**Knee and hip exerciser: product brief**

**What and who for**
- A continuous passive motion (CPM) machine. It lies on a couch and slowly bends and straightens one leg after surgery.
- Buyers are hospital equipment pools and rental firms. They clean it between patients, repair it themselves and pay for the parts.
- 400 machines a year.

**Patient**
- One leg of 13.5 kg: 8.5 kg at the thigh, 5 kg at the lower leg.
- Thigh bone 360 to 440 mm, knee to ankle 400 to 470 mm, either leg.
- Foot angle adjustable 20° each way.
- The machine's knee stays within 30 mm of its true path about the patient's hip.
- Nothing hard within 60 mm of the hip joint.

**Motion**
- Knee from -10° to 120°; fastest one-way sweep 45 s or less.
- Adjustable force, up to 392 N at the drive's output.
- No fault may take the knee more than 5° past its range.
- A power cut must not drop the leg.
- The patient can stop it without reaching for the machine.

**Place and supply**
- Parked, without cords: at most 1,150 x 450 mm. Mass 9.5 kg, for one person to carry.
- 230 V, 60 W, detachable IEC 60320 C13 cord, IEC 60601-1.
- Eight hours a day indoors. Hard surfaces are wiped with disinfectant; cloth comes off for washing.

**Cost and making**
- Works cost no more than €1,300.
- Worn parts are replaced with hand tools.
- We are a small rehabilitation-equipment maker. No single tool may cost over €20,000, and two fitters do all assembly.

---

**What the leg asks of the machine**

The thigh puts 85 N on its support and the lower leg 50 N. The drive must give 392 N at its output. Lifting the heaviest leg from -10° is the hard moment, at an estimated 270 N. With no power the leg must stay where it is.

**Driving from the base, not the knee**

A motor at the knee has to hold at least 50 N x 0.47 m = 23.5 N m, and its gearbox sits beside the joint. I put one motor in the base instead. A screw moves a carriage, and a U-shaped strut from the carriage pushes the calf frame 255 mm behind the knee.

A ball screw would waste less torque, but the leg would drive it backwards, so it needs a brake. The cost aim decides for a plain Tr 14 x 3 screw. Greased, at a friction of 0.12, the friction angle is 7.1°. A 4 mm lead, at 6.1°, would hold by a thin margin only. The 3 mm lead's 4.4° holds down to a friction of about 0.07, and the shoes' friction adds to it.

**Turning about a hip we cannot touch**

A thigh frame pinned at the hip puts a bearing in the groin. A plain hinge under the thigh, 200 mm short of the hip, fails too: raise a 440 mm thigh by 70° and the machine's knee ends 361 mm from the hip, 79 mm out.

So two telescopic bars run from lugs under the calf tubes to pivots beyond the base, and curved links guide the thigh tubes from these bars. The knee hinge then keeps an estimated -18 to 26 mm from its true arc. Each 6 mm of bar slide suits 10 mm of femur. The rod carries that scale, from 320 to 490 mm.

**Motor, screw and carriage**

The gearmotor gives 0.76 N m at 2.1 A, and 390 rpm under a light load. At 37.7% screw efficiency the nut pushes with 2π x 0.76 x 0.377 / 0.003 = 600 N. Lightly loaded, it moves at 390 x 3 / 60 = 19.5 mm/s.

The strut pin is 58 mm above the screw, so the carriage tilts in its tracks. With 62 mm shoes at a friction of 0.12, the pin gets 600 / (1 + 2 x 0.12 x 58/62) = 490 N. Shoes of 30 mm would leave 410 N, less than 5% over the 392 asked.

The nut floats 0.5 mm on two shoulder screws, so the shoes take the tilt and the screw does not. A double-row bearing at the foot end takes the thrust, and the other bearing floats. Over 700 mm, with a 10.5 mm root, the screw buckles at about 2,500 N, against a peak of 756 N.

**A base that is also track and duct**

One 6063 extrusion serves as both rails, turned end for end. It holds the shoe track, screw ports, hip-rod guide and a closed wire duct. Folded sheet would need these added piece by piece. Milled 6061 plates close the ends. Two soft lips meet over the slot and part only round a 4 mm steel blade, which keeps dirt and fingers out.

A short leg's weight falls beyond the base, so each hip eye stands on its own rubber foot.

**The cradle's tubes and nodes**

The strut is 18 x 1.5 mm drawn stainless tube. If the whole 392 N acts square to it, each leg carries 196 N x 217 mm = 42.5 N m at its socket, or 143 MPa in bending. The peak gives 277 MPa, against a yield of 350.

The foot slides on 14 x 1.5 mm stainless tubes. At full length each carries 25 N at 219 mm, or 33 MPa.

Knee forks and eyes, junctions, tees, bar blocks and ankle blocks are investment cast in A356. Their sockets, lugs and bosses point several ways, which wastes bar if milled, and wax dies suit 800 or fewer of each a year better than pressure-die tools. Bores and threads are finished in jigs. The tee is alike at both ends, so one die serves both sides.

Tubes are bonded into their sockets and, where their angle matters, clocked by keys, pins and screws. Flat levers and eyes are laser cut. Lengths are set by hand knobs on slit clamps. The foot plate is bent 5052 sheet, held by two knobs through rubber washers, and its slots allow 25° each way.

**Limits that survive a fault**

The point where the leg comes straight moves with the thigh setting, so no switch in the base can end extension. A two-track sensor on the knee does it. The processor steers by one track, and a comparator brakes at -11° from the other without software. A hardened pin in the hinge stops the knee at -12°. A stall there puts about 1,090 N on each 4 mm pin, or 43 MPa in double shear.

In flexion a reed switch acts first, then a buffer at an estimated 123.6° at most. The knee's own stop is at 125°.

**Mains, leads and keypads**

A bought 65 W medical supply lies in the far rail. A moulded barrier in the housing keeps mains terminals from the low-voltage leads, and the mains wires cross the end plate through a window of their own. A coiled lead links the knee to a socket in the rail.

Console and handset share one keypad board and key mat. Each has a stop key on a line that also stops the drive if a core breaks. Housing and handset are moulded ABS, since their posts, ribs and recesses would cost too much labour otherwise.

**Assembly and repair**

The foot end plate takes bearing and screw. The carriage is wound on, the rails close from the sides, and the hip end follows. Then come gearmotor, housing and lid. Calf and thigh frames cure on one alignment bar through the knee bores, then are pinned on, followed by bars, links, foot and cloth.

To change shoes or nut, the workshop frees the strut and bars, takes out eight screws at the hip end, draws that end off, pulls the bearing from the screw and winds the carriage out. The boot releases by its strap, the sling by press studs.

**Check against the brief**

- Volume, 400 a year: the processes suit it. Whether two fitters can assemble that many isn't shown; the hours for one machine must be added up.
- Knee range: to be tested. With the hip rods in their first hole, the linkage gives -10° to 120° at every femur on the scale. For femurs up to about 360 mm the hip-end switch opens at an estimated 120.4°, give or take 0.25°. With the hip rods 3 mm further out it would open at 120°, with no margin, so their first hole sets them that much deeper.
- Sweep: met. The longest stroke is about 598 mm, or 31 s at full speed, which leaves 14 s to slow down near extension, where the knee turns fastest.
- Force: met on paper, 490 N against 392. It is judged from motor current, so screw friction blurs the setting; to be tested.
- Leg of 13.5 kg: the sections above hold; the whole cradle is to be tested.
- Fit: met, femur 320 to 490 mm for the 360 to 440 asked, ankle 355 to 525 mm from the knee for 400 to 470. The cradle is symmetrical, so it takes either leg.
- Foot angle: met, 25° each way against 20°.
- Knee path within 30 mm: 26 mm estimated, to be tested. The leg's angle can differ from the hinge's by up to 8°.
- Hip clearance: about 100 mm at a 360 mm femur, estimated; to be tested.
- Fault limit: to be tested. Wherever the thigh slide is set, the hinge is held at -12° by its stop and at an estimated 123.6° at most by the buffer, short of the 125° stop. The leg's own 8° could exceed the 5° allowed, and stops drawn in would cut the range. So the leg's angle at both ends must be worked out, and the curved links' pins moved until the hinge follows it closely enough.
- Power cut: holds on paper; to be tested with a worn, greased screw.
- Patient's stop: met by the handset.
- Size: met, 1,002 mm with the hip rods out and about 380 mm wide, within 1,150 x 450 mm.
- Mass: missed, about 11.1 kg. The base with its drive is 6.3 kg of that. Rails, end plates and the cradle's steel must shed 1.6 kg between them, and their strength and stiffness be worked out again. The strips on the outer edges will add about 0.1 kg to that.
- Supply and standards: the motor takes 24 V x 2.1 A = 50 W and the boards about 1 W. At the 2.5 A current limit that makes 61 W before the supply's own loss, so the limit must come down unless the buyer's 60 W leaves out short peaks. Mains draw and IEC 60601-1 are to be tested. The C14 inlet takes the cord.
- Eight-hour duty and disinfectant: to be tested.
- Washing: the cloth comes off; met.
- Repair: met for bushes, shoes, nut and knobs. A bent bonded tube costs the whole frame. So does a worn slide liner or guide ring, and a worn rod plug costs its whole bar, since bonded tubes shut them in: missed for these, until the calf and bar tubes get joints that hand tools undo.
- Works cost and tool limit: not costed. Parts, labour and each mould and die must be priced before release. The brakeless screw, shared rail section, shared keypad board and wax dies serve them.

Clearances are small at the extremes: 6 mm under the heel rest and just over 3 mm under the sling. A hand can be crushed there as the leg comes down, so a flat contact strip, 40 mm wide, lies on each rail beside the slot's ridge. Pressed, it reverses the drive; a break in its lead stops it. How hard a hand is squeezed before the drive turns is to be tested. Fingers on a rail's outer edge are not sensed yet: as the leg comes straight, the bar blocks come within an estimated 13 mm of it. A narrow contact strip must be added along each outer edge.

The model below still lacks:
- needed before release: link pins set by the checked leg angles, contact strips on the rails' outer edges, calf and bar tube joints that hand tools undo
- can follow, if the buyer agrees: the lighter base and cradle

design.py (build123d, millimetres) builds the pieces and their assembly, and ends with product, the parts list, where each made piece names the folder of its shop programs. Part 1 of 4:

FILE: design.py
"""Knee and hip CPM machine. In the base's own frame X runs toward the hip, Y across and Z up from the couch; BASE turns it as it stands."""
import math

from build123d import *


# ---------------------------------------------------------------- linkage
HALF_GAUGE = 143                    # centre line to each side tube
NEAR, FAR = SIDES = (-1, 1)
STRUT_PIVOT = (230, 85)
CALF_RISE, THIGH_FALL, BAR_FALL = 17, 39, 34
KNEE_RANGE, KNEE_STOPS = (-10, 120), (-12, 125)         # between the two, at -11, the main board's comparator cuts extension
STRUT_ANGLE, STRUT_AT, STRUT_LENGTH = 34, 255, 291      # leaves the calf tube so far behind the knee
LUG = (-109, -31)                   # bar pivot, from the knee along the calf
BAR_DROP, BAR_ELBOW, BAR_PIN = 44, 46, 187              # the bar's axis under its pivot, its elbow, its link pin
HIP_ALONG, HIP_DROP = 395, 12       # hip pivot along the bar, and under its axis
TEE_AT, TEE_PIN_RISE = 208, 4
ANKLE_AT = 481
# Each 6 of thigh slide lengthens the knee hinge's arc by 10, so the femur scale has a tick each 6: 320 at -90, 470 as drawn, 490 at 12.
# Set by it, the knee hinge keeps within -18 and 26 of its arc about the patient's hip from -10 to 120 degrees, and the thigh tubes' ends stay 70 or more from the hip.
# The processor knows the setting from the knee's angle against the motor's turns, and won't run with a slide that is set off the scale.
# With the hip rods in their first hole, the hip-end switch opens at 120.4 to 123.1 degrees and the buffer holds by 123.6, short of the knee's flexion stop; the other holes trim the switch to 120 for long femurs.
# At the buffer, with both lengths at their most and the foot at any tilt, the heel rest stays 6 above the slot's ridge. At the extension cut-off the sling stays over 3 above it.
FEMURS, FEMUR_DRAWN, FEMUR_STEP, TICK_PITCH = (320, 490), 470, 10, 6
FEMUR_RANGE, CALF_RANGE, FOOT_TILT = (-140, 30), (-44, 126), 25
HIP_INDEX, HIP_STUD, HIP_DOG, HIP_FOOT = (0, 12, 24), 10, (4, 3), (12, 8)      # each hip rod's holes, the knob's stud and its dog point that enters them, and the rod's rubber foot

# ---------------------------------------------------------------- base
RAIL_LENGTH, BASE_HALF, BASE_BOTTOM, BASE_TOP = 702, 150, 4, 55
RAIL_WALL, SHOULDER_R, KEEL_R, SEAM = 1.7, 25, 8, 0.2
GROOVE_HEIGHTS, GROOVE_R = (17, 29), 0.5
WEB_Y, TRACK_Y, TRACK_Z, TRACK_HEIGHT = 34.3, 26, 22, 14.3
PORT_D, PORT_GAP = 3.3, 1.7
GUIDE_WALL, GUIDE_GAP = 1.5, 11     # the hip rod's guide
PORTS = [(139, 43.5), (140, 10.5), (37.7, 48.5), (37.7, 11)]
BEAD_Y, BEAD_R, LIP_WALL, RIDGE_TOP = 7.5, 1.7, 1.2, 70
FEET = [(20, 115), (680, 115)]
LEAD_HOLE, LEAD_THREAD = (649, 16.5), (8, 0.5)      # the M8 socket for the coiled lead, in the far rail
CONTACT_STRIP, STRIP_Y, STRIP_LEAD = (690, 40, 6), 12, (16, 47, 4)      # on each rail, so far from the slot's middle; its lead enters the duct through a hole under it
FOOT_END_T, HIP_END_T, END_PROUD, END_ROUND, END_COUNTERBORE = 14, 10, 1, 5, (8.5, 4)
WINDOWS, WINDOW_Z, POCKET_R = [(-84, -47), (47, 70), (78, 128)], (15, 48), 6        # the last is for the mains wires alone
FOOT_POCKET, FOOT_POCKET_Z, FOOT_POCKET_DEPTH = (-130, -90), (9, 50), 12
HIP_POCKETS, HIP_POCKET_Z, HIP_POCKET_DEPTH = [(-122, -47), (47, 122)], (8, 51), 8
EARTH_AT, RAIL_EARTH_AT = (31, 30), (10, 120)
BUFFER_AT, BUFFER = (7, 45), (10, 3)

# ---------------------------------------------------------------- drive
SCREW_Z, SCREW_D, SCREW_LEAD, JOURNAL_D, COLLAR_D = 27, 14, 3, 8, 12        # the journals lie under the thread's root, 10.5
MOTOR_SHAFT, SCREW_SHAFT = (8, 3.5), (6, 2.5)           # diameter, and the flat's height over the axis
BEARING_D, BEARING_W, THRUST_W, BEARING_LIP_D = 22, 7, 11, 19.5     # a floating 608, and a double-row angular contact 30/8 for the thrust
THRUST_PROUD, PILOT, PILOT_SEAT = 2, (25, 2), 2.5       # the thrust bearing stands out of the end plate and centres the mount, whose bore centres the gearbox
SPACER_T, LOCK_NUT_T = 2.5, 4
COUPLING_D, COUPLING_L, COUPLING_X, COUPLING_SCREWS = 20, 25, -36, (-6, 6)
MOUNT_L, MOUNT_W, MOUNT_H, MOUNT_BORE, MOUNT_BORE_DEPTH, MOUNT_BOLT = 37, 40, 35, 24.5, 31, (15, 12.5)
GEARBOX_L, GEARBOX_H, PLANET, MOTOR_D, MOTOR_L, HALL_CAP = 32, 40, (36, 12), 42, 65, (28, 8)
MOTOR_RPM, THRUST, NUT_FORCE = 390, 392, 600
CARRIAGE_L, CARRIAGE_HALF, CARRIAGE_Z, RIB_TOP, RIB_T = 58, 24, (15, 40), 50, 10
NUT_D, NUT_L, NUT_FLANGE, NUT_SCREW_Y, NUT_FACE = 20, 30, 5.7, 15.5, 19
NUT_SHOULDER, NUT_FLOAT = (5, 6), 0.5       # the nut floats so far each way on two shoulder screws, and can rock on them, so the shoes take all of the tilt
SHOE, SHOE_SCREW_X = (62, 10, 14), (-14, 4)
SHOE_DOWEL, SHOE_DOWEL_X = (4, 16), (-24, 14)       # two dowels pass the carriage's tilt to each shoe; the screws only hold it on
BLADE_T, BLADE_W, BLADE_EYE, BLADE_SCREW_X = 4, 44, 10, 15
LIMITS = (35, 667)                  # the carriage's centre when its magnet opens a limit switch, 3 short of the buffers
MAGNET, MAGNET_Y, MAGNET_REACH = (6, 3), -19, 15        # an N35 to N42 disc, which opens a switch so far before its middle
SWITCH, SWITCH_Y, SWITCH_FLANGE, SWITCH_HOLES, SWITCH_HOLE_Y = (23, 6, 6), -22, (8, 3), 14, 7
CLIPS = (180, 400, 620)
SUPPLY, SUPPLY_AT, SUPPLY_HOLES = (87, 52, 29.5), (95, 85), (36, 19)

# ---------------------------------------------------------------- pivots: 8 mm shoulder screws in flanged polymer bushes
PIN_D, BUSH_D, BUSH_FLANGE, PLAY, SIDE_PLAY, PIN_WASHER = 8, 10, 1, 0.1, 0.2, (16, 8.4, 1.6)
PLATE_T, EYE_R, EAR_R = 6, 8, 9
PIVOT_GAP = PLATE_T + 2 * (BUSH_FLANGE + SIDE_PLAY)
BLADE_GAP = BLADE_T + 2 * (BUSH_FLANGE + SIDE_PLAY)
PIVOT_SHOULDER, STRUT_SHOULDER, LUG_SHOULDER, HEAD_PLAY = 10, 12, 16, 0.3
BOSS_D, BOSS_FACE = 16, 18
LINK_W, LINK_CORNER, LINK_BEND = 20, (38, 49), 38

# ---------------------------------------------------------------- cradle
# The hip-end buffer takes a stall in flexion. In extension the drive reaches the knee's stop only if the sensor's two tracks and the Hall count all fail: 18 N m a side, 1090 N on each stop pin.
# Stainless tube and bar are cold drawn: away from the welds, tube yields at 350 MPa and bar at 500.
TUBE_D, TUBE_BORE, SPIGOT_D, SLEEVE_D, BOND = 24, 18, 22, 26, 0.3
KEY_W, KEY_L, KEY_ROOT, NOTCH_L, NOTCH_R, FRAME_PIN = 4, 6, 9.5, 8, 1.5, (3, 4)     # cast keys, notches and pins clock the bonded tubes
KNEE_D, KNEE_HALF, EYE_HALF = 42, 15, 5
NECK, NECK_Z, NECK_R = (23, 36), (-9.6, 14.4), 5
KNEE_GAP = EYE_HALF + BUSH_FLANGE + SIDE_PLAY
RECESS_D, RECESS_FLOOR, KNEE_RING = 26, 10, 16.8        # room for the angle sensor
STOP_PIN_AT, CAP_SCREW_AT, SENSOR_PEG_AT, LEAD_NOTCH_AT, SENSOR_PEG_R = 60, 240, 130, -56, 10
CAP_RIM, CAP_CROWN, CAP_WALL = 2, 5.5, 2.5
KNEE_PIN_STUB, SENSOR_T = 4, 3.2
KNEE_PIN_HEAD, PIN_SCREW_AT, PIN_SCREW_L, PIN_SEAT = (11, 1.5), -115, 16, (3.4, 5)      # a set screw in the eye bears on the pin's flat: its height over the axis, and its width
LEAD_GRIP, LEAD_COLLAR = (5, 3.6), (8, 2)               # the strain relief under the far cap
FORK_SOCKET, FORK_SCREW_X = (38, 63), 50
EYE_SOCKET, EYE_CORE = (80, 118), (18.6, 38)
JUNCTION, JUNCTION_SHOULDER = (-71, 8), -31             # from the strut's crossing
STRUT_D, STRUT_WALL, STRUT_R, STRUT_DEPTH, STRUT_SOCKET, STRUT_SOCKET_D = 18, 1.5, 70, 249, (36, 74), 24.5
SADDLE_W, SADDLE_T, SADDLE_H = 70, 3, 16
CLAMP_R, CLAMP_RISE, CLAMP_HALF, SLIT, CALF_CLAMP_X, BAR_CLAMP_X = 9.5, 19, 9, 2, -61, 43
CLAMP_SQUARE, ANKLE_SQUARE = 5.8, 8.9       # once coated, they take the largest necks of DIN 603 M5 and M8, 5.48 and 8.58
SLIT_SAW_D, CALF_SLIT, BAR_SLIT = 80, (-62, 44), (46, 41)      # the slitting saw and its centre
CALF_CROSS_CUT, BAR_CROSS_CUT = (-50, -8), (32, -1)            # where a second cut frees each clamp's jaws, and its floor
SLIDE_D, SLIDE_WALL, RING_L, CLAMP_PLAY = 14, 1.5, 50, 0.06
SLIDE_LEAD_IN = (0.4, 1)            # at the slide tube's ends, across and along
LINER_D, LINER_FLANGE = 17, (21, 1.5)
TEE_HALF, BOW_D, BOW_WALL, BOW_R, BOW_TILT, BOW_DEPTH, BOW_SOCKET, BOW_SOCKET_D, BOW_SCREW = 26, 14, 2, 110, 30, 103, (14, 42), 20, 34
BAR_D, BAR_WALL, BAR_START, BAR_CAP_T, ROD_SQUARE, PLUG_L = 18, 1.5, 34, 2, 10, 6
BAR_PIN_HOLE_X, TICK_DEPTH = 5, 0.3         # the block's clocking pin, and the femur scale on the rod
BAR_TOE = (16, 12, 5)               # length, height at its root and at its nose
BLOCK, BLOCK_SHOULDER, BLOCK_D = (-12, 59), 23, 25      # from the link pin
HIP_ROD_D, HIP_ROD_WALL, HIP_ROD_Z, HIP_ROD_TAIL = 14, 2, 28, 620
ANKLE_D, ANKLE_HUB_D, ANKLE_HUB, ANKLE_SOCKET, ANKLE_SOCKET_D, ANKLE_CORE = 30, 32, 15, (7, 29), 22, (14, 22)
FRICTION_T, ANKLE_PIN_R, STOP_D, STOP_SLOT_W = 1.5, 11, 4, 4.6

# ---------------------------------------------------------------- foot plate and soft goods
FOOT_T, FOOT_R, SOLE_AT, SOLE_HALF, EAR_Y, FLANGE_ANGLE, FOOT_EAR_R = 2.5, 3, 63, 80, 104.5, 65, 23.5
HEEL_EDGE, FLANGE_TOP, TOE_CORNER, TOE_EDGE = -38, 180, 213, 230
ARC_SLOT, ARC_SLOT_R, ARC_SLOT_W, ARC_SLOT_HALF, HEEL_SLOT, HEEL_SLOT_SIZE = 160, 180, 8, 14, -19, (52, 5)
STRAP_W, STRAP_T, STRAP_TAIL, STRAP_TAB = 38, 1.5, 30, (42, 30)
HEEL_BACK, REST_T, REST_R, REST_LEDGE = -47, 2, 2, 66
REST_W, REST_TIP_W, REST_FRONT, REST_CORNER, REST_SLOT_L, REST_SCREW = 80, 52, 40, 12, 44, (11, 30)     # the heel rest behind the foot plate, and its screws under the strap
PAD_T, PAD_HALF, PAD_ENDS, PAD_R, PAD_SLOT_W = 3, 52, (HEEL_BACK + REST_T + REST_R, 218), 24, 8
ANKLE_STRAP_AT, ANKLE_STRAP_LEAN, ANKLE_STRAP_TAIL = (55, 100), 45, 42      # its crown, along the sole and off it
BOOT_T, INSTEP, INSTEP_H, INSTEP_R, INSTEP_HEM, HEEL_DEPTH, HEEL_SIDE = 3, (64, 184), 69, 40, 14, 70, 45
SLING_T, SLING_WRAP, SLING_SPAN, SLING_R, SLING_SLOPE, SLING_TUCK, SLING_FLAP = 2, (63, 182), (58, 190), 105, 37, 55, 22      # buttoned short, to clear the ridge at -10 degrees
STUDS = (96, 162)

# ---------------------------------------------------------------- housing, console and handset
WALL, DRAFT, COVE, COVE_LAND = 2.5, 1, 6, 2
HOUSING_Y, HOUSING_NOSE, NOSE_Y, NOSE_R, HOUSING_CORNER = (-90, 135), -112, -30, 400, 9
TUB_BOTTOM, TUB_TOP, LID_TOP, LID_SEAT = BASE_BOTTOM - WALL, 46, 58, 52
LID_SCREWS = [(-75, 114), (-101, 4), (-100, -79)]
LID_TABS, TAB = (-66, 100), (3, 16, 1.9)
TONGUE_SCREWS, MOUNT_SCREWS = (-66, 62, 114), [(-32, -8), (-32, 8)]
VENTS, VENT_W, VENT_TOP = (-39, 16), 10, 16
SOCKET_AT, INLET_AT, INLET = (-50, 28), (-41, 26), (47, 27.5)
RIB_ROOT, RIB_TIP, INLET_RIB = 2, 1.2, 11
INLET_LIP, KEEPERS = (40, 1.1, 3), (-16, 0, 16)         # over the inlet's window, a lip that the lid holds from both sides
BARRIER_X, BARRIER_Y, EARTH_NOTCH = -43.2, (107.7, 74), (-19, 3, 3)     # the wall round the mains terminals, and the place, width and depth of its notch for an earth wire
MAIN_BOARD, MAIN_BOARD_AT, BOARD_T = (66, 60), (-61, -54, 10), 1.6
MAIN_HOLES, MAIN_HOLE_D, KEY_BOARD_HOLE_D, BOARD_R = [(i * 29, k * 26) for i in SIDES for k in SIDES], 3.2, 2.7, 2
MAIN_PLUGS = {"motor": (9, 20), "hall": (20, 13), "knee": (28.5, 15), "supply": (27, 3), "limits": (27, -11), "strips": (19, -18), "console": (-3, -26), "handset": (-29, -7)}
POWER_PITCH, WIRE_D, LEAD_D, HANDSET_LEAD_D, CORD_D = 3.96, 1.7, 2.6, 5, 6.4
CONSOLE_AT = (-40, 0)               # the display's centre; a panel's sizes count from there, on its face
PANEL_T, DISPLAY_WINDOW, DISPLAY_GLASS, DISPLAY, BOARD_GAP = 0.5, (34, 64), (38, 68), (42, 72), 4.5      # the film's adhesive seals on the glass, all round its window
KEY_X, KEY_D, KEY_PITCH, KEY_FIRST, KEY_COUNT, KEY_PROUD, MAT_W, SWITCH_HEIGHT, KEY_PLAY = -43, 7, 12, 32, 10, 0.6, 12, 2.6, 0.15
MAT_BEAD = (1, 0.3)                 # seals the key holes from inside
KEYS = [(KEY_X, KEY_FIRST - k * KEY_PITCH) for k in range(KEY_COUNT)]
KEY_BOARD, PANEL_CENTRE, KEY_BOARD_PLUG = (72, 129), (-15, -18.5), (-24, -52)
KEY_BOARD_SCREWS = [(-31, 25), (-31, -25), (-31, -70), (17, 41), (17, -70)]
CONSOLE_PANEL, CONSOLE_PANEL_AT, HANDSET_PANEL = (75, 141), (-15.5, -12.5), (92, 156)
HANDSET, HANDSET_R, HANDSET_SEAM, HANDSET_SCREW = (104, 168, 30), 10, 19, (41, 73)
HANDSET_LEAD_X = KEY_BOARD_PLUG[0] - PANEL_CENTRE[0]
HANDSET_AT = (1005, -250)
COIL_D, COIL_WIRE, COIL_TURNS, COIL_TAIL, ELBOW_OUT, ELBOW_RISE = 11.5, 3.5, 42, (-19, 22, 34), 14, 12


# ================================================================ where things lie
def polar(r, angle):
    return r * math.cos(math.radians(angle)), r * math.sin(math.radians(angle))


def turned(origin, angle, point):
    """A point of a link that stands at origin and rises at angle, in the side view."""
    c, s = polar(1, angle)
    return origin[0] + c * point[0] - s * point[1], origin[1] + s * point[0] + c * point[1]


def heading(a, b):
    return math.degrees(math.atan2(b[1] - a[1], b[0] - a[0]))


def frame(origin, angle):
    return Pos(origin[0], 0, origin[1]) * Rot(0, -angle, 0)


def xyz(point, y=0):
    return point[0], y, point[1]


def facing(at, way, x_dir=None):
    return Location(Plane(origin=at, z_dir=way, x_dir=x_dir))


def side(s, out=0):
    return Pos(0, s * (HALF_GAUGE + out), 0)


X, Y, Z = Vector(1, 0, 0), Vector(0, 1, 0), Vector(0, 0, 1)
CROSSING = turned(STRUT_PIVOT, CALF_RISE + STRUT_ANGLE, (STRUT_LENGTH, 0))
KNEE = turned(CROSSING, CALF_RISE, (STRUT_AT, 0))
ANKLE = turned(KNEE, CALF_RISE, (-ANKLE_AT, 0))
BAR_PIVOT = turned(KNEE, CALF_RISE, LUG)
HIP = turned(BAR_PIVOT, -BAR_FALL, (HIP_ALONG, -BAR_DROP - HIP_DROP))
LINK_LOW = turned(BAR_PIVOT, -BAR_FALL, (BAR_PIN, -BAR_DROP))
LINK_HIGH = turned(KNEE, -THIGH_FALL, (TEE_AT, TEE_PIN_RISE))
LINK_LENGTH = math.dist(LINK_LOW, LINK_HIGH)
KNEE_NOW = CALF_RISE + THIGH_FALL
HIP_ROD_Y = HALF_GAUGE - PIVOT_GAP / 2 - PLATE_T / 2
HIP_FACE = RAIL_LENGTH + HIP_END_T
HIP_ROD_END = HIP[0] - EYE_R
HIP_RANGE = (HIP_INDEX[0], HIP_INDEX[-1])
HIP_STOP_X = (RAIL_LENGTH - HIP_RANGE[1] - STOP_D / 2, HIP_FACE + STOP_D / 2)
HIP_KNOB_X = RAIL_LENGTH + HIP_END_T / 2
ROD_TIP = BAR_PIN + BLOCK_SHOULDER - FEMUR_RANGE[1]
ROD_LENGTH = HIP_ALONG - EYE_R - ROD_TIP
BAR_LENGTH = BAR_PIN + BLOCK_SHOULDER - BAR_START
SLIDE_LENGTH = ANKLE_AT - ANKLE_SOCKET[0] - STRUT_AT + JUNCTION_SHOULDER + LINER_FLANGE[1] - CALF_RANGE[0] + RING_L
ANKLE_REACH = HALF_GAUGE - EAR_Y - FRICTION_T
GEARBOX_FACE = -FOOT_END_T - MOUNT_L


def knee_angle(travel):
    """The knee's flexion when the carriage has moved so far toward the hip."""
    def meet(p, r, q, s):
        d = math.dist(p, q)
        along = (r * r - s * s + d * d) / (2 * d)
        return turned(p, heading(p, q), (along, math.sqrt(r * r - along * along)))

    pivot = (STRUT_PIVOT[0] + travel, STRUT_PIVOT[1])
    lug = meet(pivot, math.dist(STRUT_PIVOT, BAR_PIVOT), HIP, math.dist(BAR_PIVOT, HIP))
    calf = CALF_RISE + heading(pivot, lug) - heading(STRUT_PIVOT, BAR_PIVOT)
    knee = turned(lug, calf, (-LUG[0], -LUG[1]))
    low = turned(lug, heading(lug, HIP) - heading(BAR_PIVOT, HIP) - BAR_FALL, (BAR_PIN, -BAR_DROP))
    high = meet(knee, math.dist(KNEE, LINK_HIGH), low, LINK_LENGTH)
    return calf + THIGH_FALL - heading(knee, high) + heading(KNEE, LINK_HIGH)


def travel_for(angle, low=-172.0, high=440.0):
    while high - low > 0.01:
        middle = (low + high) / 2
        low, high = (middle, high) if knee_angle(middle) < angle else (low, middle)
    return math.trunc(low * 10) / 10


# ================================================================ features
UP = (Align.CENTER, Align.CENTER, Align.MIN)
CUT = Mode.SUBTRACT
PITCH = {3: 0.5, 4: 0.7, 5: 0.8, 6: 1}


def barrel(at, way, d, length, mode=Mode.ADD):
    with Locations(facing(at, way)):
        Cylinder(d / 2, length, align=UP, mode=mode)


def taper(at, way, d0, d1, length, mode=Mode.ADD):
    with Locations(facing(at, way)):
        Cone(d0 / 2, d1 / 2, length, align=UP, mode=mode)


def block(xs, ys, zs, mode=Mode.ADD):
    with Locations((sum(xs) / 2, sum(ys) / 2, sum(zs) / 2)):
        Box(abs(xs[1] - xs[0]), abs(ys[1] - ys[0]), abs(zs[1] - zs[0]), mode=mode)


def spin(points, about=Axis.Z, mode=Mode.ADD):
    """Revolves an outline that is drawn in the XZ plane."""
    with BuildSketch(Plane.XZ) as outline:
        with BuildLine():
            Polyline(*points, close=True)
        make_face()
    revolve(outline.sketch, about, mode=mode)


def hole(at, way, d, depth, kind="drill", sink=0, pitch=None):
    """A hole of the drill jig, at its finished size; kind is drill, ream or tap. depth is that of the core, without the drill's point."""
    pitch = pitch or PITCH.get(d, 0)
    core = {"drill": d, "ream": round(d - 0.2, 2), "tap": round(d - pitch, 1)}[kind]
    return dict(at=tuple(Vector(at)), way=tuple(Vector(way)), d=d, depth=depth, kind=kind, sink=sink, pitch=pitch, core=core)


def drill(holes):
    for h in holes:
        at, way, d, core, depth = Vector(h["at"]), Vector(h["way"]), h["d"], h["core"], h["depth"]
        short = {"drill": 0, "ream": 0.5, "tap": 2 * h["pitch"]}[h["kind"]]
        barrel(at - way, way, d, depth - short + 1, CUT)
        if short:
            barrel(at, way, core, depth, CUT)
        taper(at + way * depth, way, core, 0, 0.3 * core, CUT)
        if h["sink"]:
            taper(at, way, h["sink"], 0, h["sink"] / 2, CUT)


def allowance(angle, radius, t):
    k = 0.38 if radius <= t else 0.43 if radius <= 3 * t else 0.5
    return math.radians(abs(angle)) * (radius + k * t)


def stations(folds, t):
    """Where each bend of a symmetric blank starts and ends, from its middle. folds: (straight before it, angle, inner radius)."""
    x, out = 0, []
    for straight, angle, radius in folds:
        out.append((x + straight, x := x + straight + allowance(angle, radius, t)))
    return out


def fold(flat, t, folds, both=True):
    """Adds the blank, bent about lines along Y on both sides of its middle, or on one."""
    blank = Solid.extrude(flat.face(), Z * t)
    strip = lambda a, b: Compound(blank.intersect(Solid.make_box(b - a, 2000, 20, Plane((a, -1000, -10)))).solids())
    place, x, parts = Location(), 0, []
    for (start, end), (straight, angle, radius) in zip(stations(folds, t), folds):
        parts.append(place * Pos(-x, 0, 0) * strip(x, start))
        box, place = strip(start, end).bounding_box(), place * Pos(straight, 0, 0)
        edge = Face(Wire.make_polygon([(0, box.min.Y, 0), (0, box.max.Y, 0), (0, box.max.Y, t), (0, box.min.Y, t)]))
        centre = t + radius if angle > 0 else -radius
        parts.append(place * Solid.revolve(edge, abs(angle), Axis((0, 0, centre), (0, -math.copysign(1, angle), 0))))
        place, x = place * Pos(0, 0, centre) * Rot(0, -angle, 0) * Pos(0, 0, -centre), end
    parts.append(place * Pos(-x, 0, 0) * strip(x, 1000))
    add(parts + ([p.mirror(Plane.YZ) for p in parts] if both else [strip(-1000, 0)]))


def bent_tube(corners, radius, d, wall):
    with BuildLine() as path:
        FilletPolyline(*corners, radius=radius)
    with BuildSketch(Plane(origin=corners[0], z_dir=Vector(corners[1]) - Vector(corners[0]))) as ring:
        Circle(d / 2)
        Circle(d / 2 - wall, mode=CUT)
    sweep(ring.sketch, path.wire())


def ring(d, bore, length, holes=()):
    with BuildPart() as part:
        Cylinder(d / 2, length, align=UP)
        if bore:
            Cylinder(bore / 2, length, align=UP, mode=CUT)
        drill(holes)
    return part.part


# ================================================================ base
def base_outline(proud=0, inset=0):
    """The whole base's outline, across and up."""
    with BuildSketch() as s:
        with Locations((0, BASE_BOTTOM + inset)):
            Rectangle(2 * (BASE_HALF + proud - inset), BASE_TOP + proud - BASE_BOTTOM - 2 * inset, align=(Align.CENTER, Align.MIN))
        fillet(s.vertices().group_by(Axis.Y)[-1], SHOULDER_R + proud - inset)
        fillet(s.vertices().group_by(Axis.Y)[0], KEEL_R + proud - inset)
    return s.sketch


def rail_section():
    """The far rail: a closed duct outside the web, a track for the shoes inside it, a bead for the lip, a guide for the hip rod."""
    t, corner = RAIL_WALL, (Align.MIN, Align.MIN)
    with BuildSketch() as s:
        add(base_outline())
        add(base_outline(inset=t), mode=CUT)
        with Locations((SEAM, 0)):
            Rectangle(2 * BASE_HALF, 2 * BASE_TOP, align=corner, mode=Mode.INTERSECT)
        with Locations((0, BASE_TOP - 2 * t)):
            Rectangle(BEAD_Y, 3 * t, align=corner, mode=CUT)
        with Locations((BEAD_Y, BASE_TOP - t / 2)):
            Circle(BEAD_R)
        with Locations((WEB_Y, BASE_BOTTOM)):
            Rectangle(t, BASE_TOP - BASE_BOTTOM, align=corner)
        with Locations((TRACK_Y, TRACK_Z + TRACK_HEIGHT / 2), (TRACK_Y, TRACK_Z - TRACK_HEIGHT / 2 - t)):
            Rectangle(WEB_Y - TRACK_Y + t / 2, t, align=corner)
        for (y, z), stem, reach in zip(PORTS, (45, -90, 180, 180), (4.6, 5.6, 2.8, 2.8)):
            with Locations(Pos(y, z) * Rot(0, 0, stem)):
                Circle(PORT_D / 2 + t)
                Rectangle(reach, 1.5 * t, align=(Align.MIN, Align.CENTER))
                Circle(PORT_D / 2, mode=CUT)
                Rectangle(2 * PORT_D, PORT_GAP, align=(Align.MAX, Align.CENTER), mode=CUT)
        with Locations((HIP_ROD_Y, HIP_ROD_Z)):
            Circle(HIP_ROD_D / 2 + 0.2 + GUIDE_WALL)
            Rectangle(BASE_HALF - HIP_ROD_Y - t / 2, 2 * t, align=(Align.MIN, Align.CENTER))
            Circle(HIP_ROD_D / 2 + 0.2, mode=CUT)
            Rectangle(HIP_ROD_D, GUIDE_GAP, align=(Align.MAX, Align.CENTER), mode=CUT)
        with Locations(*[(BASE_HALF + GROOVE_R / 4, z) for z in GROOVE_HEIGHTS]):
            Circle(GROOVE_R, mode=CUT)
    return s.sketch


SWITCH_X = (LIMITS[0] - MAGNET_REACH, LIMITS[1] + MAGNET_REACH)
SWITCH_SCREWS = [(x + k * SWITCH_HOLES / 2, SWITCH_Y + SWITCH_HOLE_Y) for x in SWITCH_X for k in SIDES]
SUPPLY_SCREWS = [(SUPPLY_AT[0] + i * SUPPLY_HOLES[0], SUPPLY_AT[1] + k * SUPPLY_HOLES[1]) for i in SIDES for k in SIDES]
RAIL_HOLES = {
    NEAR: [*[hole((x, y, BASE_BOTTOM), Z, 3.4, 3) for x, y in SWITCH_SCREWS], hole((STRIP_LEAD[0], -STRIP_LEAD[1], BASE_TOP), -Z, STRIP_LEAD[2], 3)],
    FAR: [*[hole((x, y, BASE_BOTTOM), Z, 3.4, 3) for x, y in SUPPLY_SCREWS], hole((*RAIL_EARTH_AT, BASE_BOTTOM), Z, 4, 3),
          hole((LEAD_HOLE[0], BASE_HALF, LEAD_HOLE[1]), -Y, LEAD_THREAD[0], 3.8, "tap", pitch=LEAD_THREAD[1]),
          hole((STRIP_LEAD[0], STRIP_LEAD[1], BASE_TOP), -Z, STRIP_LEAD[2], 3)]}


def make_far_rail():
    with BuildPart() as rail:
        extrude(Plane.YZ * rail_section(), RAIL_LENGTH, dir=X)
        drill(RAIL_HOLES[FAR])
    return rail.part


def make_near_rail():
    """The same profile, turned end for end."""
    with BuildPart() as rail:
        extrude(Plane((RAIL_LENGTH, 0, 0), -Y, -X) * rail_section(), RAIL_LENGTH, dir=-X)
        drill(RAIL_HOLES[NEAR])
    return rail.part


def lip_section():
    """The two lips meet over the slot; the blade parts them as it passes."""
    z, inner = BASE_TOP - RAIL_WALL / 2, BEAD_R + 0.05
    with BuildSketch() as s:
        with Locations((BEAD_Y, z)):
            Circle(inner + LIP_WALL)
        with BuildLine():
            Polyline((BEAD_Y + 0.9, z + 2), (LIP_WALL, RIDGE_TOP), (0, RIDGE_TOP), (BEAD_Y - 0.6, z + 2), close=True)
        make_face()
        with Locations((BEAD_Y, z)):
            Circle(inner, mode=CUT)
            Rectangle(6, RAIL_WALL + 0.1, align=(Align.MIN, Align.CENTER), mode=CUT)
    return s.sketch


def make_slot_lip():
    with BuildPart() as lip:
        extrude(Plane.YZ * lip_section(), RAIL_LENGTH, dir=X)
    return lip.part


RAIL_SCREWS = [(s * y, z) for s in SIDES for y, z in PORTS]
MOUNT_BOLTS = [(i * MOUNT_BOLT[0], k * MOUNT_BOLT[1]) for i in SIDES for k in SIDES]
FOOT_END_TAPS = [*[(y, SCREW_Z + z) for y, z in MOUNT_BOLTS], EARTH_AT]
FOOT_END_HOLES = [hole((-FOOT_END_T / 2, y, BASE_BOTTOM), Z, 3, WINDOW_Z[0] - BASE_BOTTOM + 2, "tap") for y in TONGUE_SCREWS]
THRUST_SEAT = THRUST_W - THRUST_PROUD
SWITCH_LEAD_HOLE = (-28, 9.5, 7)    # y, z and diameter


def pocket(ys, zs):
    with BuildSketch() as s:
        with Locations((sum(ys) / 2, sum(zs) / 2)):
            RectangleRounded(ys[1] - ys[0], zs[1] - zs[0], POCKET_R)
    return s.sketch


def make_foot_end_plate():
    """Closes the rails, takes the screw's thrust and is the housing's rear wall."""
    face = -FOOT_END_T
    with BuildPart() as plate:
        extrude(Plane.YZ * base_outline(END_PROUD), FOOT_END_T, dir=-X)
        fillet(plate.edges().group_by(Axis.X)[0], END_ROUND)
        for ys in WINDOWS:
            extrude(Plane.YZ * pocket(ys, WINDOW_Z), FOOT_END_T, dir=-X, mode=CUT)
        extrude(Plane.YZ * pocket(FOOT_POCKET, FOOT_POCKET_Z), FOOT_POCKET_DEPTH, dir=-X, mode=CUT)
        barrel((face, 0, SCREW_Z), X, BEARING_D, THRUST_SEAT, CUT)
        taper((face, 0, SCREW_Z), X, BEARING_D + 0.6, BEARING_D, 0.3, CUT)
        barrel((face, 0, SCREW_Z), X, BEARING_LIP_D, FOOT_END_T, CUT)
        barrel((face, *SWITCH_LEAD_HOLE[:2]), X, SWITCH_LEAD_HOLE[2], FOOT_END_T, CUT)
        for y, z in RAIL_SCREWS:
            barrel((face, y, z), X, 4.5, FOOT_END_T, CUT)
            barrel((face, y, z), X, *END_COUNTERBORE, CUT)
        for y, z in FOOT_END_TAPS:
            barrel((face, y, z), X, 4, FOOT_END_T, CUT)
        drill(FOOT_END_HOLES)
    return plate.part


HIP_SEAT, HIP_RELIEF, HIP_BORE = BEARING_W + 0.5, BEARING_W + 1.5, HIP_ROD_D + 0.2
HIP_END_HOLES = [hole((HIP_END_T / 2, s * BASE_HALF, HIP_ROD_Z), -Y * s, 6, 12, "tap") for s in SIDES]


def make_hip_end_plate():
    """Carries the floating bearing and locks the hip rods"""
    with BuildPart() as plate:
        extrude(Plane.YZ * base_outline(), HIP_END_T, dir=X)
        for ys in HIP_POCKETS:
            extrude(Plane.YZ * pocket(ys, HIP_POCKET_Z), HIP_POCKET_DEPTH, dir=X, mode=CUT)
        barrel((0, 0, SCREW_Z), X, BEARING_D, HIP_SEAT, CUT)
        taper((0, 0, SCREW_Z), X, BEARING_D + 0.6, BEARING_D, 0.3, CUT)
        barrel((0, 0, SCREW_Z), X, BEARING_LIP_D, HIP_RELIEF, CUT)
        for y, z in RAIL_SCREWS:
            barrel((0, y, z), X, 4.5, HIP_END_T, CUT)
            barrel((HIP_END_T, y, z), -X, *END_COUNTERBORE, CUT)
        for s in SIDES:
            barrel((0, s * HIP_ROD_Y, HIP_ROD_Z), X, HIP_BORE, HIP_END_T, CUT)
        drill(HIP_END_HOLES)
    return plate.part


# ================================================================ drive
MOUNT_HOLES = [*[hole((COUPLING_X + FOOT_END_T + x, 0, MOUNT_H / 2), -Z, 7, 8) for x in COUPLING_SCREWS],
               *[hole((x + FOOT_END_T, y, -MOUNT_H / 2), Z, 3, 12, "tap") for x, y in MOUNT_SCREWS]]


def make_motor_mount():
    """Spaces the gearbox off the end plate, round the coupling, and keeps the thrust bearing in."""
    with BuildPart() as mount:
        block((-MOUNT_L, 0), (-MOUNT_W / 2, MOUNT_W / 2), (-MOUNT_H / 2, MOUNT_H / 2))
        drill([hole((-MOUNT_L, 0, 0), X, BEARING_LIP_D, MOUNT_L + 1), hole((-MOUNT_L, 0, 0), X, MOUNT_BORE, MOUNT_BORE_DEPTH)])
        for x, way, d, depth in ((-MOUNT_L, X, PILOT[0], PILOT_SEAT), (0, -X, BEARING_D, THRUST_PROUD)):
            barrel((x, 0, 0), way, d, depth, CUT)
            taper((x, 0, 0), way, d + 0.6, d, 0.3, CUT)
        drill([*[hole((-MOUNT_L, y, z), X, 4.5, MOUNT_L + 1) for y, z in MOUNT_BOLTS], *MOUNT_HOLES])
    return mount.part


def make_bearing_spacer():
    return ring(COLLAR_D, JOURNAL_D + PLAY, SPACER_T)


BLADE_SCREW_Z = (CARRIAGE_Z[1] + RIB_TOP) / 2
NUT_HOLES = [hole((NUT_FACE, 0, SCREW_Z), -X, NUT_D + 2 * NUT_FLOAT, NUT_FACE + CARRIAGE_L / 2 + 1), *[hole((NUT_FACE, s * NUT_SCREW_Y, SCREW_Z), -X, 4, 11, "tap") for s in SIDES]]
CARRIAGE_HOLES = [*[hole((x, s * CARRIAGE_HALF, TRACK_Z), -Y * s, 4, 13, "tap") for s in SIDES for x in SHOE_SCREW_X],
                  *[hole((x, s * CARRIAGE_HALF, TRACK_Z), -Y * s, SHOE_DOWEL[0], SHOE_DOWEL[1] / 2 + 0.5, "ream") for s in SIDES for x in SHOE_DOWEL_X],
                  *[hole((i * BLADE_SCREW_X, BLADE_T / 2 + RIB_T, BLADE_SCREW_Z), -Y, 5, RIB_T + 4, "tap") for i in SIDES],
                  hole((0, MAGNET_Y, CARRIAGE_Z[0]), Z, MAGNET[0] + PLAY, MAGNET[1])]


def make_carriage():
    """The nut's flange and screws lie under the rib's overhang, so that only the rib meets the buffers."""
    xs = (-CARRIAGE_L / 2, CARRIAGE_L / 2)
    with BuildPart() as carriage:
        block((xs[0], NUT_FACE), (-CARRIAGE_HALF, CARRIAGE_HALF), CARRIAGE_Z)
        block(xs, (BLADE_T / 2, BLADE_T / 2 + RIB_T), (CARRIAGE_Z[1], RIB_TOP))
        drill(NUT_HOLES + CARRIAGE_HOLES)
    return carriage.part


SHOE_HOLES = [*[hole((x, SHOE[1], 0), -Y, 4.5, SHOE[1] + 1, sink=10) for x in SHOE_SCREW_X],
              *[hole((x, SHOE[1], 0), -Y, SHOE_DOWEL[0], SHOE[1] + 2, "ream") for x in SHOE_DOWEL_X]]


def make_shoe():
    with BuildPart() as shoe:
        block((-SHOE[0] / 2, SHOE[0] / 2), (0, SHOE[1]), (-SHOE[2] / 2, SHOE[2] / 2))
        drill(SHOE_HOLES)
    return shoe.part


# Laser-cut plates lie in XY from z = 0 up; their bushed and tapped holes are drilled afterwards.
def plate(flat, t, holes=()):
    with BuildPart() as part:
        extrude(flat, t, dir=Z)
        drill(holes)
    return part.part


def bush_seat(t, at=(0, 0)):
    return hole((*at, t), -Z, BUSH_D, t + 2, "ream")


def blade_flat():
    foot, top = CARRIAGE_Z[1] - STRUT_PIVOT[1], RIB_TOP - STRUT_PIVOT[1]
    with BuildSketch() as s:
        with BuildLine():
            Polyline((BLADE_EYE, 0), (BLADE_EYE, -15), (BLADE_W / 2, top), (BLADE_W / 2, foot), (-BLADE_W / 2, foot), (-BLADE_W / 2, top), (-BLADE_EYE, -15), (-BLADE_EYE, 0))
            ThreePointArc((-BLADE_EYE, 0), (0, BLADE_EYE), (BLADE_EYE, 0))
        make_face()
    return s.sketch


BLADE_HOLES = [bush_seat(BLADE_T), *[hole((i * BLADE_SCREW_X, BLADE_SCREW_Z - STRUT_PIVOT[1], BLADE_T), -Z, 5.5, BLADE_T + 1) for i in SIDES]]


def make_blade():
    return plate(blade_flat(), BLADE_T, BLADE_HOLES)


# ================================================================ knee hinges
def neck(way, end):
    """The sleeve that leaves a knee hinge along X. Its root is squared for strength, and raised so that the two sleeves close as far as the stop."""
    with BuildSketch(Plane.YZ.offset(way * NECK[0])) as root:
        with Locations((0, sum(NECK_Z) / 2)):
            RectangleRounded(SLEEVE_D, NECK_Z[1] - NECK_Z[0], NECK_R)
    with BuildSketch(Plane.YZ.offset(way * NECK[1])) as mouth:
        Circle(SLEEVE_D / 2)
    loft([root.sketch, mouth.sketch], ruled=True)
    extrude(root.sketch, NECK[0] - 10, dir=-X * way)
    spin([(way * x, r) for x, r in [(NECK[1], 0), (NECK[1], SLEEVE_D / 2), (end - 0.5, SLEEVE_D / 2), (end, SLEEVE_D / 2 - 0.5), (end, 0)]], Axis.X)


def socket(at, way, d, depth):
    """A bonded seat for a tube, with its lead-in."""
    barrel(at, way, d + BOND, depth, CUT)
    taper(at, way, d + BOND + 0.8, d + BOND, 0.4, CUT)


def key(xs):
    """A rib in the top of a socket, for the notch in the tube's end."""
    block(xs, (PLAY - KEY_W / 2, KEY_W / 2 - PLAY), (KEY_ROOT, SPIGOT_D / 2 + 1))


LEAD_FLOOR = KNEE_HALF - 0.6 - LEAD_GRIP[1]
FORK_HOLES = [hole((0, KNEE_HALF, 0), -Y, BUSH_D, 2 * KNEE_HALF, "ream"),
              hole(xyz(polar(KNEE_RING, STOP_PIN_AT), KNEE_HALF), -Y, STOP_D, 2 * KNEE_HALF + 2, "ream"),
              *[hole(xyz(polar(KNEE_RING, CAP_SCREW_AT), s * KNEE_HALF), -Y * s, 3, 12, "tap") for s in SIDES],
              hole(xyz(polar(SENSOR_PEG_R, SENSOR_PEG_AT), RECESS_FLOOR), -Y, 2, 5),
              hole((FORK_SCREW_X, 0, -SLEEVE_D / 2), Z, 3.1, 4)]


def make_knee_fork(holes=FORK_HOLES):
    with BuildPart() as fork:
        barrel((0, -KNEE_HALF, 0), Y, KNEE_D, 2 * KNEE_HALF)
        neck(1, FORK_SOCKET[1])
        barrel((0, -KNEE_GAP, 0), Y, KNEE_D + 1.2, 2 * KNEE_GAP, CUT)
        for s in SIDES:
            barrel((0, s * RECESS_FLOOR, 0), Y * s, RECESS_D, KNEE_HALF, CUT)
        with Locations(Rot(0, -LEAD_NOTCH_AT, 0)):      # takes the strain relief of the sensor's lead
            block((RECESS_D / 2 - 2, KNEE_D), (LEAD_FLOOR, KNEE_HALF), (-LEAD_GRIP[0] / 2, LEAD_GRIP[0] / 2), CUT)
        socket((FORK_SOCKET[1], 0, 0), -X, SPIGOT_D, FORK_SOCKET[1] - FORK_SOCKET[0])
        drill(holes)
    return fork.part


LUG_HALF = LUG_SHOULDER - HEAD_PLAY - PIVOT_GAP / 2
LUG_ROOT = SLEEVE_D / 2 + 2
STOP_PLAY = math.degrees((STOP_SLOT_W - STOP_D) / 2 / KNEE_RING)


def clevis_holes(at, half, gap, s):
    """A shoulder screw passes the ear on side s and is screwed into the other."""
    return [hole(xyz(at, -s * half), Y * s, 6, half + 1, "tap"), hole(xyz(at, s * half), -Y * s, PIN_D, half - gap / 2 + 1.5, "ream")]


EYE_HOLES = [hole(xyz(polar(KNEE_D / 2, PIN_SCREW_AT)), xyz(polar(-1, PIN_SCREW_AT)), 4, KNEE_D / 2 - 1, "tap"),
             hole((0, EYE_HALF, 0), -Y, PIN_D, 2 * EYE_HALF + 2, "ream"), *clevis_holes(LUG, LUG_HALF, PIVOT_GAP, FAR)]


def make_knee_eye(holes=EYE_HOLES):
    with BuildPart() as eye:
        neck(-1, EYE_SOCKET[1])
        barrel((0, -KNEE_HALF, 0), Y, KNEE_D + 1.2, 2 * KNEE_HALF, CUT)
        barrel((0, -EYE_HALF, 0), Y, KNEE_D, 2 * EYE_HALF)
        block((-NECK[0], 0), (-EYE_HALF, EYE_HALF), NECK_Z)
        with BuildSketch(Plane.XZ):
            with Locations(LUG):
                Circle(EAR_R - 0.5)
                Rectangle(2 * EAR_R - 1, -LUG[1], align=(Align.CENTER, Align.MIN))
        extrude(amount=LUG_HALF, both=True)
        block((LUG[0] - 2 * EAR_R, LUG[0] + 2 * EAR_R), (-PIVOT_GAP / 2, PIVOT_GAP / 2), (2 * LUG[1], -LUG_ROOT), CUT)
        with BuildSketch(Plane.XZ):     # the stop pin's track
            SlotArc(Edge.make_circle(KNEE_RING, start_angle=STOP_PIN_AT - KNEE_STOPS[1] + STOP_PLAY, end_angle=STOP_PIN_AT - KNEE_STOPS[0] - STOP_PLAY), STOP_SLOT_W)
        extrude(amount=EYE_HALF, both=True, mode=CUT)
        socket((-EYE_SOCKET[1], 0, 0), X, SPIGOT_D, EYE_SOCKET[1] - EYE_SOCKET[0])
        barrel((-EYE_SOCKET[0], 0, 0), X, *EYE_CORE, CUT)
        key((-EYE_SOCKET[0] - KEY_L, -EYE_SOCKET[0]))
        drill(holes)
    return eye.part


KNEE_PIN_HALF = RECESS_FLOOR + 1
KNEE_PIN_NECK = -RECESS_FLOOR - 0.5
KNEE_PIN_BACK = KNEE_PIN_NECK - KNEE_PIN_HEAD[1]
KNEE_PIN_TIP = KNEE_PIN_HALF + SENSOR_T
KNEE_PIN_D, KNEE_PIN_FLAT = PIN_D - 0.02, 1.5


def make_knee_pin():
    """The eye's set screw holds it by the middle flat, which also sets the zero of the flatted stub that turns the angle sensor"""
    r, stub, head = KNEE_PIN_D / 2, KNEE_PIN_STUB / 2, KNEE_PIN_HEAD[0] / 2
    with BuildPart() as pin:
        spin([(0, KNEE_PIN_BACK), (head - 0.4, KNEE_PIN_BACK), (head, KNEE_PIN_BACK + 0.4), (head, KNEE_PIN_NECK), (r, KNEE_PIN_NECK), (r, KNEE_PIN_HALF - 0.4), (r - 0.4, KNEE_PIN_HALF),
              (stub, KNEE_PIN_HALF), (stub, KNEE_PIN_TIP - 0.3), (stub - 0.3, KNEE_PIN_TIP), (0, KNEE_PIN_TIP)])
        block((KNEE_PIN_FLAT, r), (-r, r), (KNEE_PIN_HALF, KNEE_PIN_TIP), CUT)
        block((PIN_SEAT[0], r), (-r, r), (-PIN_SEAT[1] / 2, PIN_SEAT[1] / 2), CUT)
    return pin.part


CAP_SPIGOT, CAP_SCREW_SEAT = 0.6, 1.4


def make_knee_cap():
    r = KNEE_D / 2
    with BuildPart() as cap:
        with BuildSketch(Plane.XZ):
            with BuildLine():
                Polyline((r, CAP_RIM), (r, 0), (RECESS_D / 2 - 0.2, 0), (RECESS_D / 2 - 0.2, -CAP_SPIGOT), (7, -CAP_SPIGOT), (6.5, CAP_CROWN - CAP_WALL - 0.3), (0, CAP_CROWN - CAP_WALL - 0.3), (0, CAP_CROWN))
                TangentArc((0, CAP_CROWN), (r, CAP_RIM), tangent=(1, 0))
            make_face()
        revolve(axis=Axis.Z)
        with BuildSketch(Plane.XZ):
            Polygon((8.5, -CAP_SPIGOT), (11.3, -CAP_SPIGOT), (11.1, 2), (8.7, 2.2), align=None)
        revolve(axis=Axis.Z, mode=CUT)
        barrel((KNEE_RING, 0, 0), Z, 3.4, CAP_CROWN, CUT)
        taper((KNEE_RING, 0, CAP_SCREW_SEAT), Z, 6, 6.2, CAP_CROWN, CUT)
    return cap.part


# ================================================================ calf frame
def stepped_tube(length, spigots, holes=()):
    """An aluminium tube along Z with both ends turned down for their sockets."""
    r, end, bore = TUBE_D / 2, SPIGOT_D / 2, TUBE_BORE / 2
    with BuildPart() as tube:
        spin([(bore, 0), (end - 0.4, 0), (end, 0.4), (end, spigots[0]), (r, spigots[0]), (r, length - spigots[1]), (end, length - spigots[1]), (end, length - 0.4), (end - 0.4, length), (bore, length)])
        drill(holes)
    return tube.part


CALF_TUBE_END = JUNCTION_SHOULDER + LINER_FLANGE[1]
CALF_TUBE = (STRUT_AT - CALF_TUBE_END - EYE_SOCKET[0], (EYE_SOCKET[1] - EYE_SOCKET[0], JUNCTION[1] - CALF_TUBE_END))
NOTCH_FLOOR = TUBE_BORE / 2 - 1
THIGH_TUBE = (TEE_AT + TEE_HALF - FORK_SOCKET[0], (FORK_SOCKET[1] - FORK_SOCKET[0], 2 * TEE_HALF))

THIGH_TUBE_HOLES = [hole((SPIGOT_D / 2, 0, FORK_SCREW_X - FORK_SOCKET[0]), -X, 3, 5, "tap"), hole((0, SPIGOT_D / 2, TEE_AT - FORK_SOCKET[0]), -Y, FRAME_PIN[0], SPIGOT_D + 1)]


def make_calf_tube():
    """Two notches in line clock the knee eye to the junction."""
    with BuildPart() as tube:
        add(stepped_tube(*CALF_TUBE))
        with BuildSketch(Plane.YZ.offset(NOTCH_FLOOR)):
            with Locations((0, 0), (0, CALF_TUBE[0])):
                RectangleRounded(KEY_W, 2 * NOTCH_L, NOTCH_R)
        extrude(amount=TUBE_D / 2, mode=CUT)
    return tube.part


def make_thigh_tube():
    return stepped_tube(*THIGH_TUBE, THIGH_TUBE_HOLES)


def clamp_ears(x):
    """A lug that the slit parts into two ears, with a square hole for the coach bolt."""
    with BuildSketch(Plane.XZ) as ears:
        with Locations((x, CLAMP_RISE)):
            Circle(CLAMP_R)
            Rectangle(2 * CLAMP_R, CLAMP_RISE - 8, align=(Align.CENTER, Align.MAX))
            Rectangle(CLAMP_SQUARE, CLAMP_SQUARE, mode=CUT)
    extrude(ears.sketch, CLAMP_HALF, both=True)


def slit(centre):
    barrel(xyz(centre, -SLIT / 2), Y, SLIT_SAW_D, SLIT, CUT)


def cross_cut(x, ys, zs):
    block((x - SLIT / 2, x + SLIT / 2), ys, zs, CUT)


def blend(part, radius):
    """Rounds the creases where a casting's barrels run into each other."""
    fillet([e for e in part.edges() if e.geom_type not in (GeomType.LINE, GeomType.CIRCLE)], radius)


def sleeve(xs, d):
    spin([(xs[0], 0), (xs[0], d / 2 - 0.5), (xs[0] + 0.5, d / 2), (xs[1] - 0.5, d / 2), (xs[1], d / 2 - 0.5), (xs[1], 0)], Axis.X)


STRUT_WAY = Vector(xyz(polar(1, 180 + STRUT_ANGLE)))
JUNCTION_HOLES = [hole((JUNCTION[0], 0, 0), X, LINER_D, JUNCTION_SHOULDER - JUNCTION[0] + 2, "ream"),
                  hole(STRUT_WAY * STRUT_SOCKET[1], -STRUT_WAY, STRUT_D + BOND, STRUT_SOCKET[1] - STRUT_SOCKET[0], sink=STRUT_D + 1)]
CORED = 1                           # a bore is cast so much under its size


def make_junction(finished=True):
    """Joins calf tube and strut, and clamps the foot slide."""
    with BuildPart() as junction:
        sleeve(JUNCTION, SLEEVE_D)
        barrel((0, 0, 0), STRUT_WAY, STRUT_SOCKET_D, STRUT_SOCKET[1])
        blend(junction, 1.5)
        with BuildSketch(Plane.XZ):
            Polygon((-20, -10), (JUNCTION[0] + 3, -10), polar(STRUT_SOCKET[1] - 1, 180 + STRUT_ANGLE - 8), align=None)
        extrude(amount=2.5, both=True)
        clamp_ears(CALF_CLAMP_X)
        socket((JUNCTION[1], 0, 0), -X, SPIGOT_D, JUNCTION[1] - JUNCTION_SHOULDER)
        key((JUNCTION_SHOULDER, CALF_TUBE_END + KEY_L))
        barrel((JUNCTION[0], 0, 0), X, LINER_D - CORED, JUNCTION_SHOULDER - JUNCTION[0], CUT)
        if finished:
            drill(JUNCTION_HOLES)
            slit(CALF_SLIT)
            cross_cut(CALF_CROSS_CUT[0], (-SLEEVE_D, SLEEVE_D), (CALF_CROSS_CUT[1], SLEEVE_D))
    return junction.part


LINER_L, LINER_BORE = JUNCTION_SHOULDER - JUNCTION[0], SLIDE_D


def make_slide_liner():
    """Lines the junction's clamp. The calf tube traps its flange, which keeps the epoxy off the slide; the key stands in its slit"""
    r, bore, flange = LINER_D / 2, LINER_BORE / 2, LINER_FLANGE[0] / 2
    with BuildPart() as liner:
        spin([(bore, -LINER_FLANGE[1]), (flange, -LINER_FLANGE[1]), (flange, 0), (r, 0), (r, LINER_L - 0.4), (r - 0.4, LINER_L), (bore, LINER_L)])
        block((0, LINER_D), (-KEY_W / 2, KEY_W / 2), (-LINER_FLANGE[1], LINER_L), CUT)
    return liner.part


STRUT_PATH = [(STRUT_SOCKET[0], -HALF_GAUGE, 0), (STRUT_DEPTH, -HALF_GAUGE, 0), (STRUT_DEPTH, HALF_GAUGE, 0), (STRUT_SOCKET[0], HALF_GAUGE, 0)]


def make_strut():
    with BuildPart() as strut:
        bent_tube(STRUT_PATH, STRUT_R, STRUT_D, STRUT_WALL)
    return strut.part


CLEVIS_REACH, CLEVIS_HALF, CLEVIS_HEAD = STRUT_LENGTH - STRUT_DEPTH, BLADE_GAP / 2 + PLATE_T, STRUT_SHOULDER - HEAD_PLAY - BLADE_GAP / 2
CLEVIS_ROOT = STRUT_D / 2 + SADDLE_T + 4
CLEVIS_HOLES = clevis_holes((CLEVIS_REACH, 0), CLEVIS_HALF, BLADE_GAP, NEAR)


def make_strut_clevis(holes=CLEVIS_HOLES):
    """Its saddle is TIG welded under the strut's middle."""
    with BuildPart() as clevis:
        block((3, STRUT_D / 2 + SADDLE_T), (-SADDLE_W / 2, SADDLE_W / 2), (-SADDLE_H / 2, SADDLE_H / 2))
        with BuildSketch(Plane.XZ.offset(CLEVIS_HEAD)):
            with Locations((CLEVIS_REACH, 0)):
                Circle(EYE_R)
                Rectangle(CLEVIS_REACH - STRUT_D / 2, 2 * EYE_R, align=(Align.MAX, Align.CENTER))
        extrude(amount=CLEVIS_HEAD + CLEVIS_HALF, dir=Y)
        block((CLEVIS_ROOT, 2 * CLEVIS_REACH), (-BLADE_GAP / 2, BLADE_GAP / 2), (-SADDLE_H, SADDLE_H), CUT)
        block((0, 6), (-SADDLE_W, SADDLE_W), (-SADDLE_H, SADDLE_H), CUT)
        barrel((0, -SADDLE_W, 0), Y, STRUT_D, 2 * SADDLE_W, CUT)
        drill(holes)
    return clevis.part


# ================================================================ thigh frame
BOW_WAY = Vector(0, *polar(1, BOW_TILT - 90))           # out of the near tee, down and inward
BOW_SCREW_WAY = Vector(0, *polar(1, BOW_TILT))
TEE_HOLES = [hole((0, -BOSS_FACE, TEE_PIN_RISE), Y, 6, 13, "tap"), hole(BOW_WAY * BOW_SCREW - BOW_SCREW_WAY * BOW_SOCKET_D / 2, BOW_SCREW_WAY, 3.1, 5),
             hole((0, SLEEVE_D / 2, 0), -Y, FRAME_PIN[0], 4)]


def make_thigh_tee(holes=TEE_HOLES):
    """Alike at both ends, so that it serves both sides."""
    with BuildPart() as tee:
        sleeve((-TEE_HALF, TEE_HALF), SLEEVE_D)
        barrel((0, 0, 0), BOW_WAY, BOW_SOCKET_D, BOW_SOCKET[1])
        barrel((0, 0, TEE_PIN_RISE), -Y, BOSS_D, BOSS_FACE)
        blend(tee, 1.5)
        for s in SIDES:
            socket((s * TEE_HALF, 0, 0), -X * s, SPIGOT_D, TEE_HALF)
        socket(BOW_WAY * BOW_SOCKET[1], -BOW_WAY, BOW_D, BOW_SOCKET[1] - BOW_SOCKET[0])
        drill(holes)
    return tee.part


def mirrored(v, s):
    """A point or way of the near side, for side s."""
    return Vector(v.X, -s * v.Y, v.Z)


BOW_ROOT = Vector(0, -HALF_GAUGE, 0)
BOW_PATH = [mirrored(BOW_ROOT + BOW_WAY * reach, s) for s, reach in ((NEAR, BOW_SOCKET[0]), (NEAR, -BOW_DEPTH / BOW_WAY.Z), (FAR, -BOW_DEPTH / BOW_WAY.Z), (FAR, BOW_SOCKET[0]))]
BOW_HOLES = [hole(mirrored(BOW_ROOT + BOW_WAY * BOW_SCREW - BOW_SCREW_WAY * BOW_D / 2, s), mirrored(BOW_SCREW_WAY, s), 3, 5, "tap") for s in SIDES]


def make_thigh_bow():
    with BuildPart() as bow:
        bent_tube(BOW_PATH, BOW_R, BOW_D, BOW_WALL)
        drill(BOW_HOLES)
    return bow.part


def sling_folds():
    """From the middle out: up to the tube, round it, and back under itself as a flap."""
    wrap, (ca, sa), (cb, sb) = TUBE_D / 2 + 0.02, polar(1, SLING_SLOPE), polar(1, SLING_TUCK)
    rise = (HALF_GAUGE - 5 - (wrap + SLING_R + SLING_T) * sa) / ca
    tuck = (wrap * (1 + cb) - 0.02 - (3 + SLING_T) * (1 - cb)) / sb
    depth = rise * sa + (SLING_R + SLING_T) * (1 - ca) - wrap * ca
    back = (wrap + 3 + SLING_T) * sb + tuck * cb + SLING_FLAP / 2
    stud = turned((HALF_GAUGE, 0), SLING_SLOPE, (-back, wrap))
    return [(5, SLING_SLOPE, SLING_R), (rise, -180 - SLING_TUCK, wrap), (tuck, SLING_TUCK, 3)], depth, back, stud


SLING_FOLDS, SLING_DEPTH, STUD_BACK, STUD_AT = sling_folds()


def sling_flat():
    belly, wrap, flap = stations(SLING_FOLDS, SLING_T)
    end = flap[1] + SLING_FLAP
    with BuildSketch() as s:
        with BuildLine():
            FilletPolyline((wrap[0], SLING_WRAP[0]), (end, SLING_WRAP[0]), (end, SLING_WRAP[1]), (wrap[0], SLING_WRAP[1]), radius=12)
            Polyline((wrap[0], SLING_WRAP[1]), (wrap[0] - 20, SLING_WRAP[1]), (belly[1], SLING_SPAN[1]), (0, SLING_SPAN[1]), (0, SLING_SPAN[0]), (belly[1], SLING_SPAN[0]), (wrap[0] - 20, SLING_WRAP[0]), (wrap[0], SLING_WRAP[0]))
        make_face()
        with Locations(*[(x, y) for x in (wrap[0] - STUD_BACK, end - SLING_FLAP / 2) for y in STUDS]):
            Circle(2.1, mode=CUT)
        mirror(about=Plane.YZ)
    return s.sketch


def make_thigh_sling():
    with BuildPart() as sling:
        fold(sling_flat(), SLING_T, SLING_FOLDS)
    return sling.part


# ================================================================ thigh bars, links and hip rods
def bar_arm_flat():
    """From its eye down to the top of the bar tube, where a toe spreads the load along the thin wall."""
    foot = BAR_D / 2 - BAR_DROP
    angle = heading((0, 0), (BAR_ELBOW, foot))
    sides = [polar(EYE_R, angle + turn) for turn in (90, -90)]
    edge = lambda side, z: (side[0] + (z - side[1]) / math.tan(math.radians(angle)), z)
    toe = edge(sides[0], foot)[0] + BAR_TOE[0]
    with BuildSketch() as s:
        with BuildLine():
            Polyline(sides[0], edge(sides[0], foot + BAR_TOE[1]), (toe, foot + BAR_TOE[2]), (toe, foot), edge(sides[1], foot), sides[1])
            ThreePointArc(sides[1], polar(EYE_R, angle + 180), sides[0])
        make_face()
    return s.sketch


EYE_PLATE_HOLES = [bush_seat(PLATE_T)]


def make_bar_arm():
    return plate(bar_arm_flat(), PLATE_T, EYE_PLATE_HOLES)


BAR_TUBE_HOLES = [hole((BAR_D / 2, 0, BAR_PIN + BAR_PIN_HOLE_X - BAR_START), -X, FRAME_PIN[0], 4)]


def make_bar_tube():
    return ring(BAR_D, BAR_D - 2 * BAR_WALL, BAR_LENGTH, BAR_TUBE_HOLES)
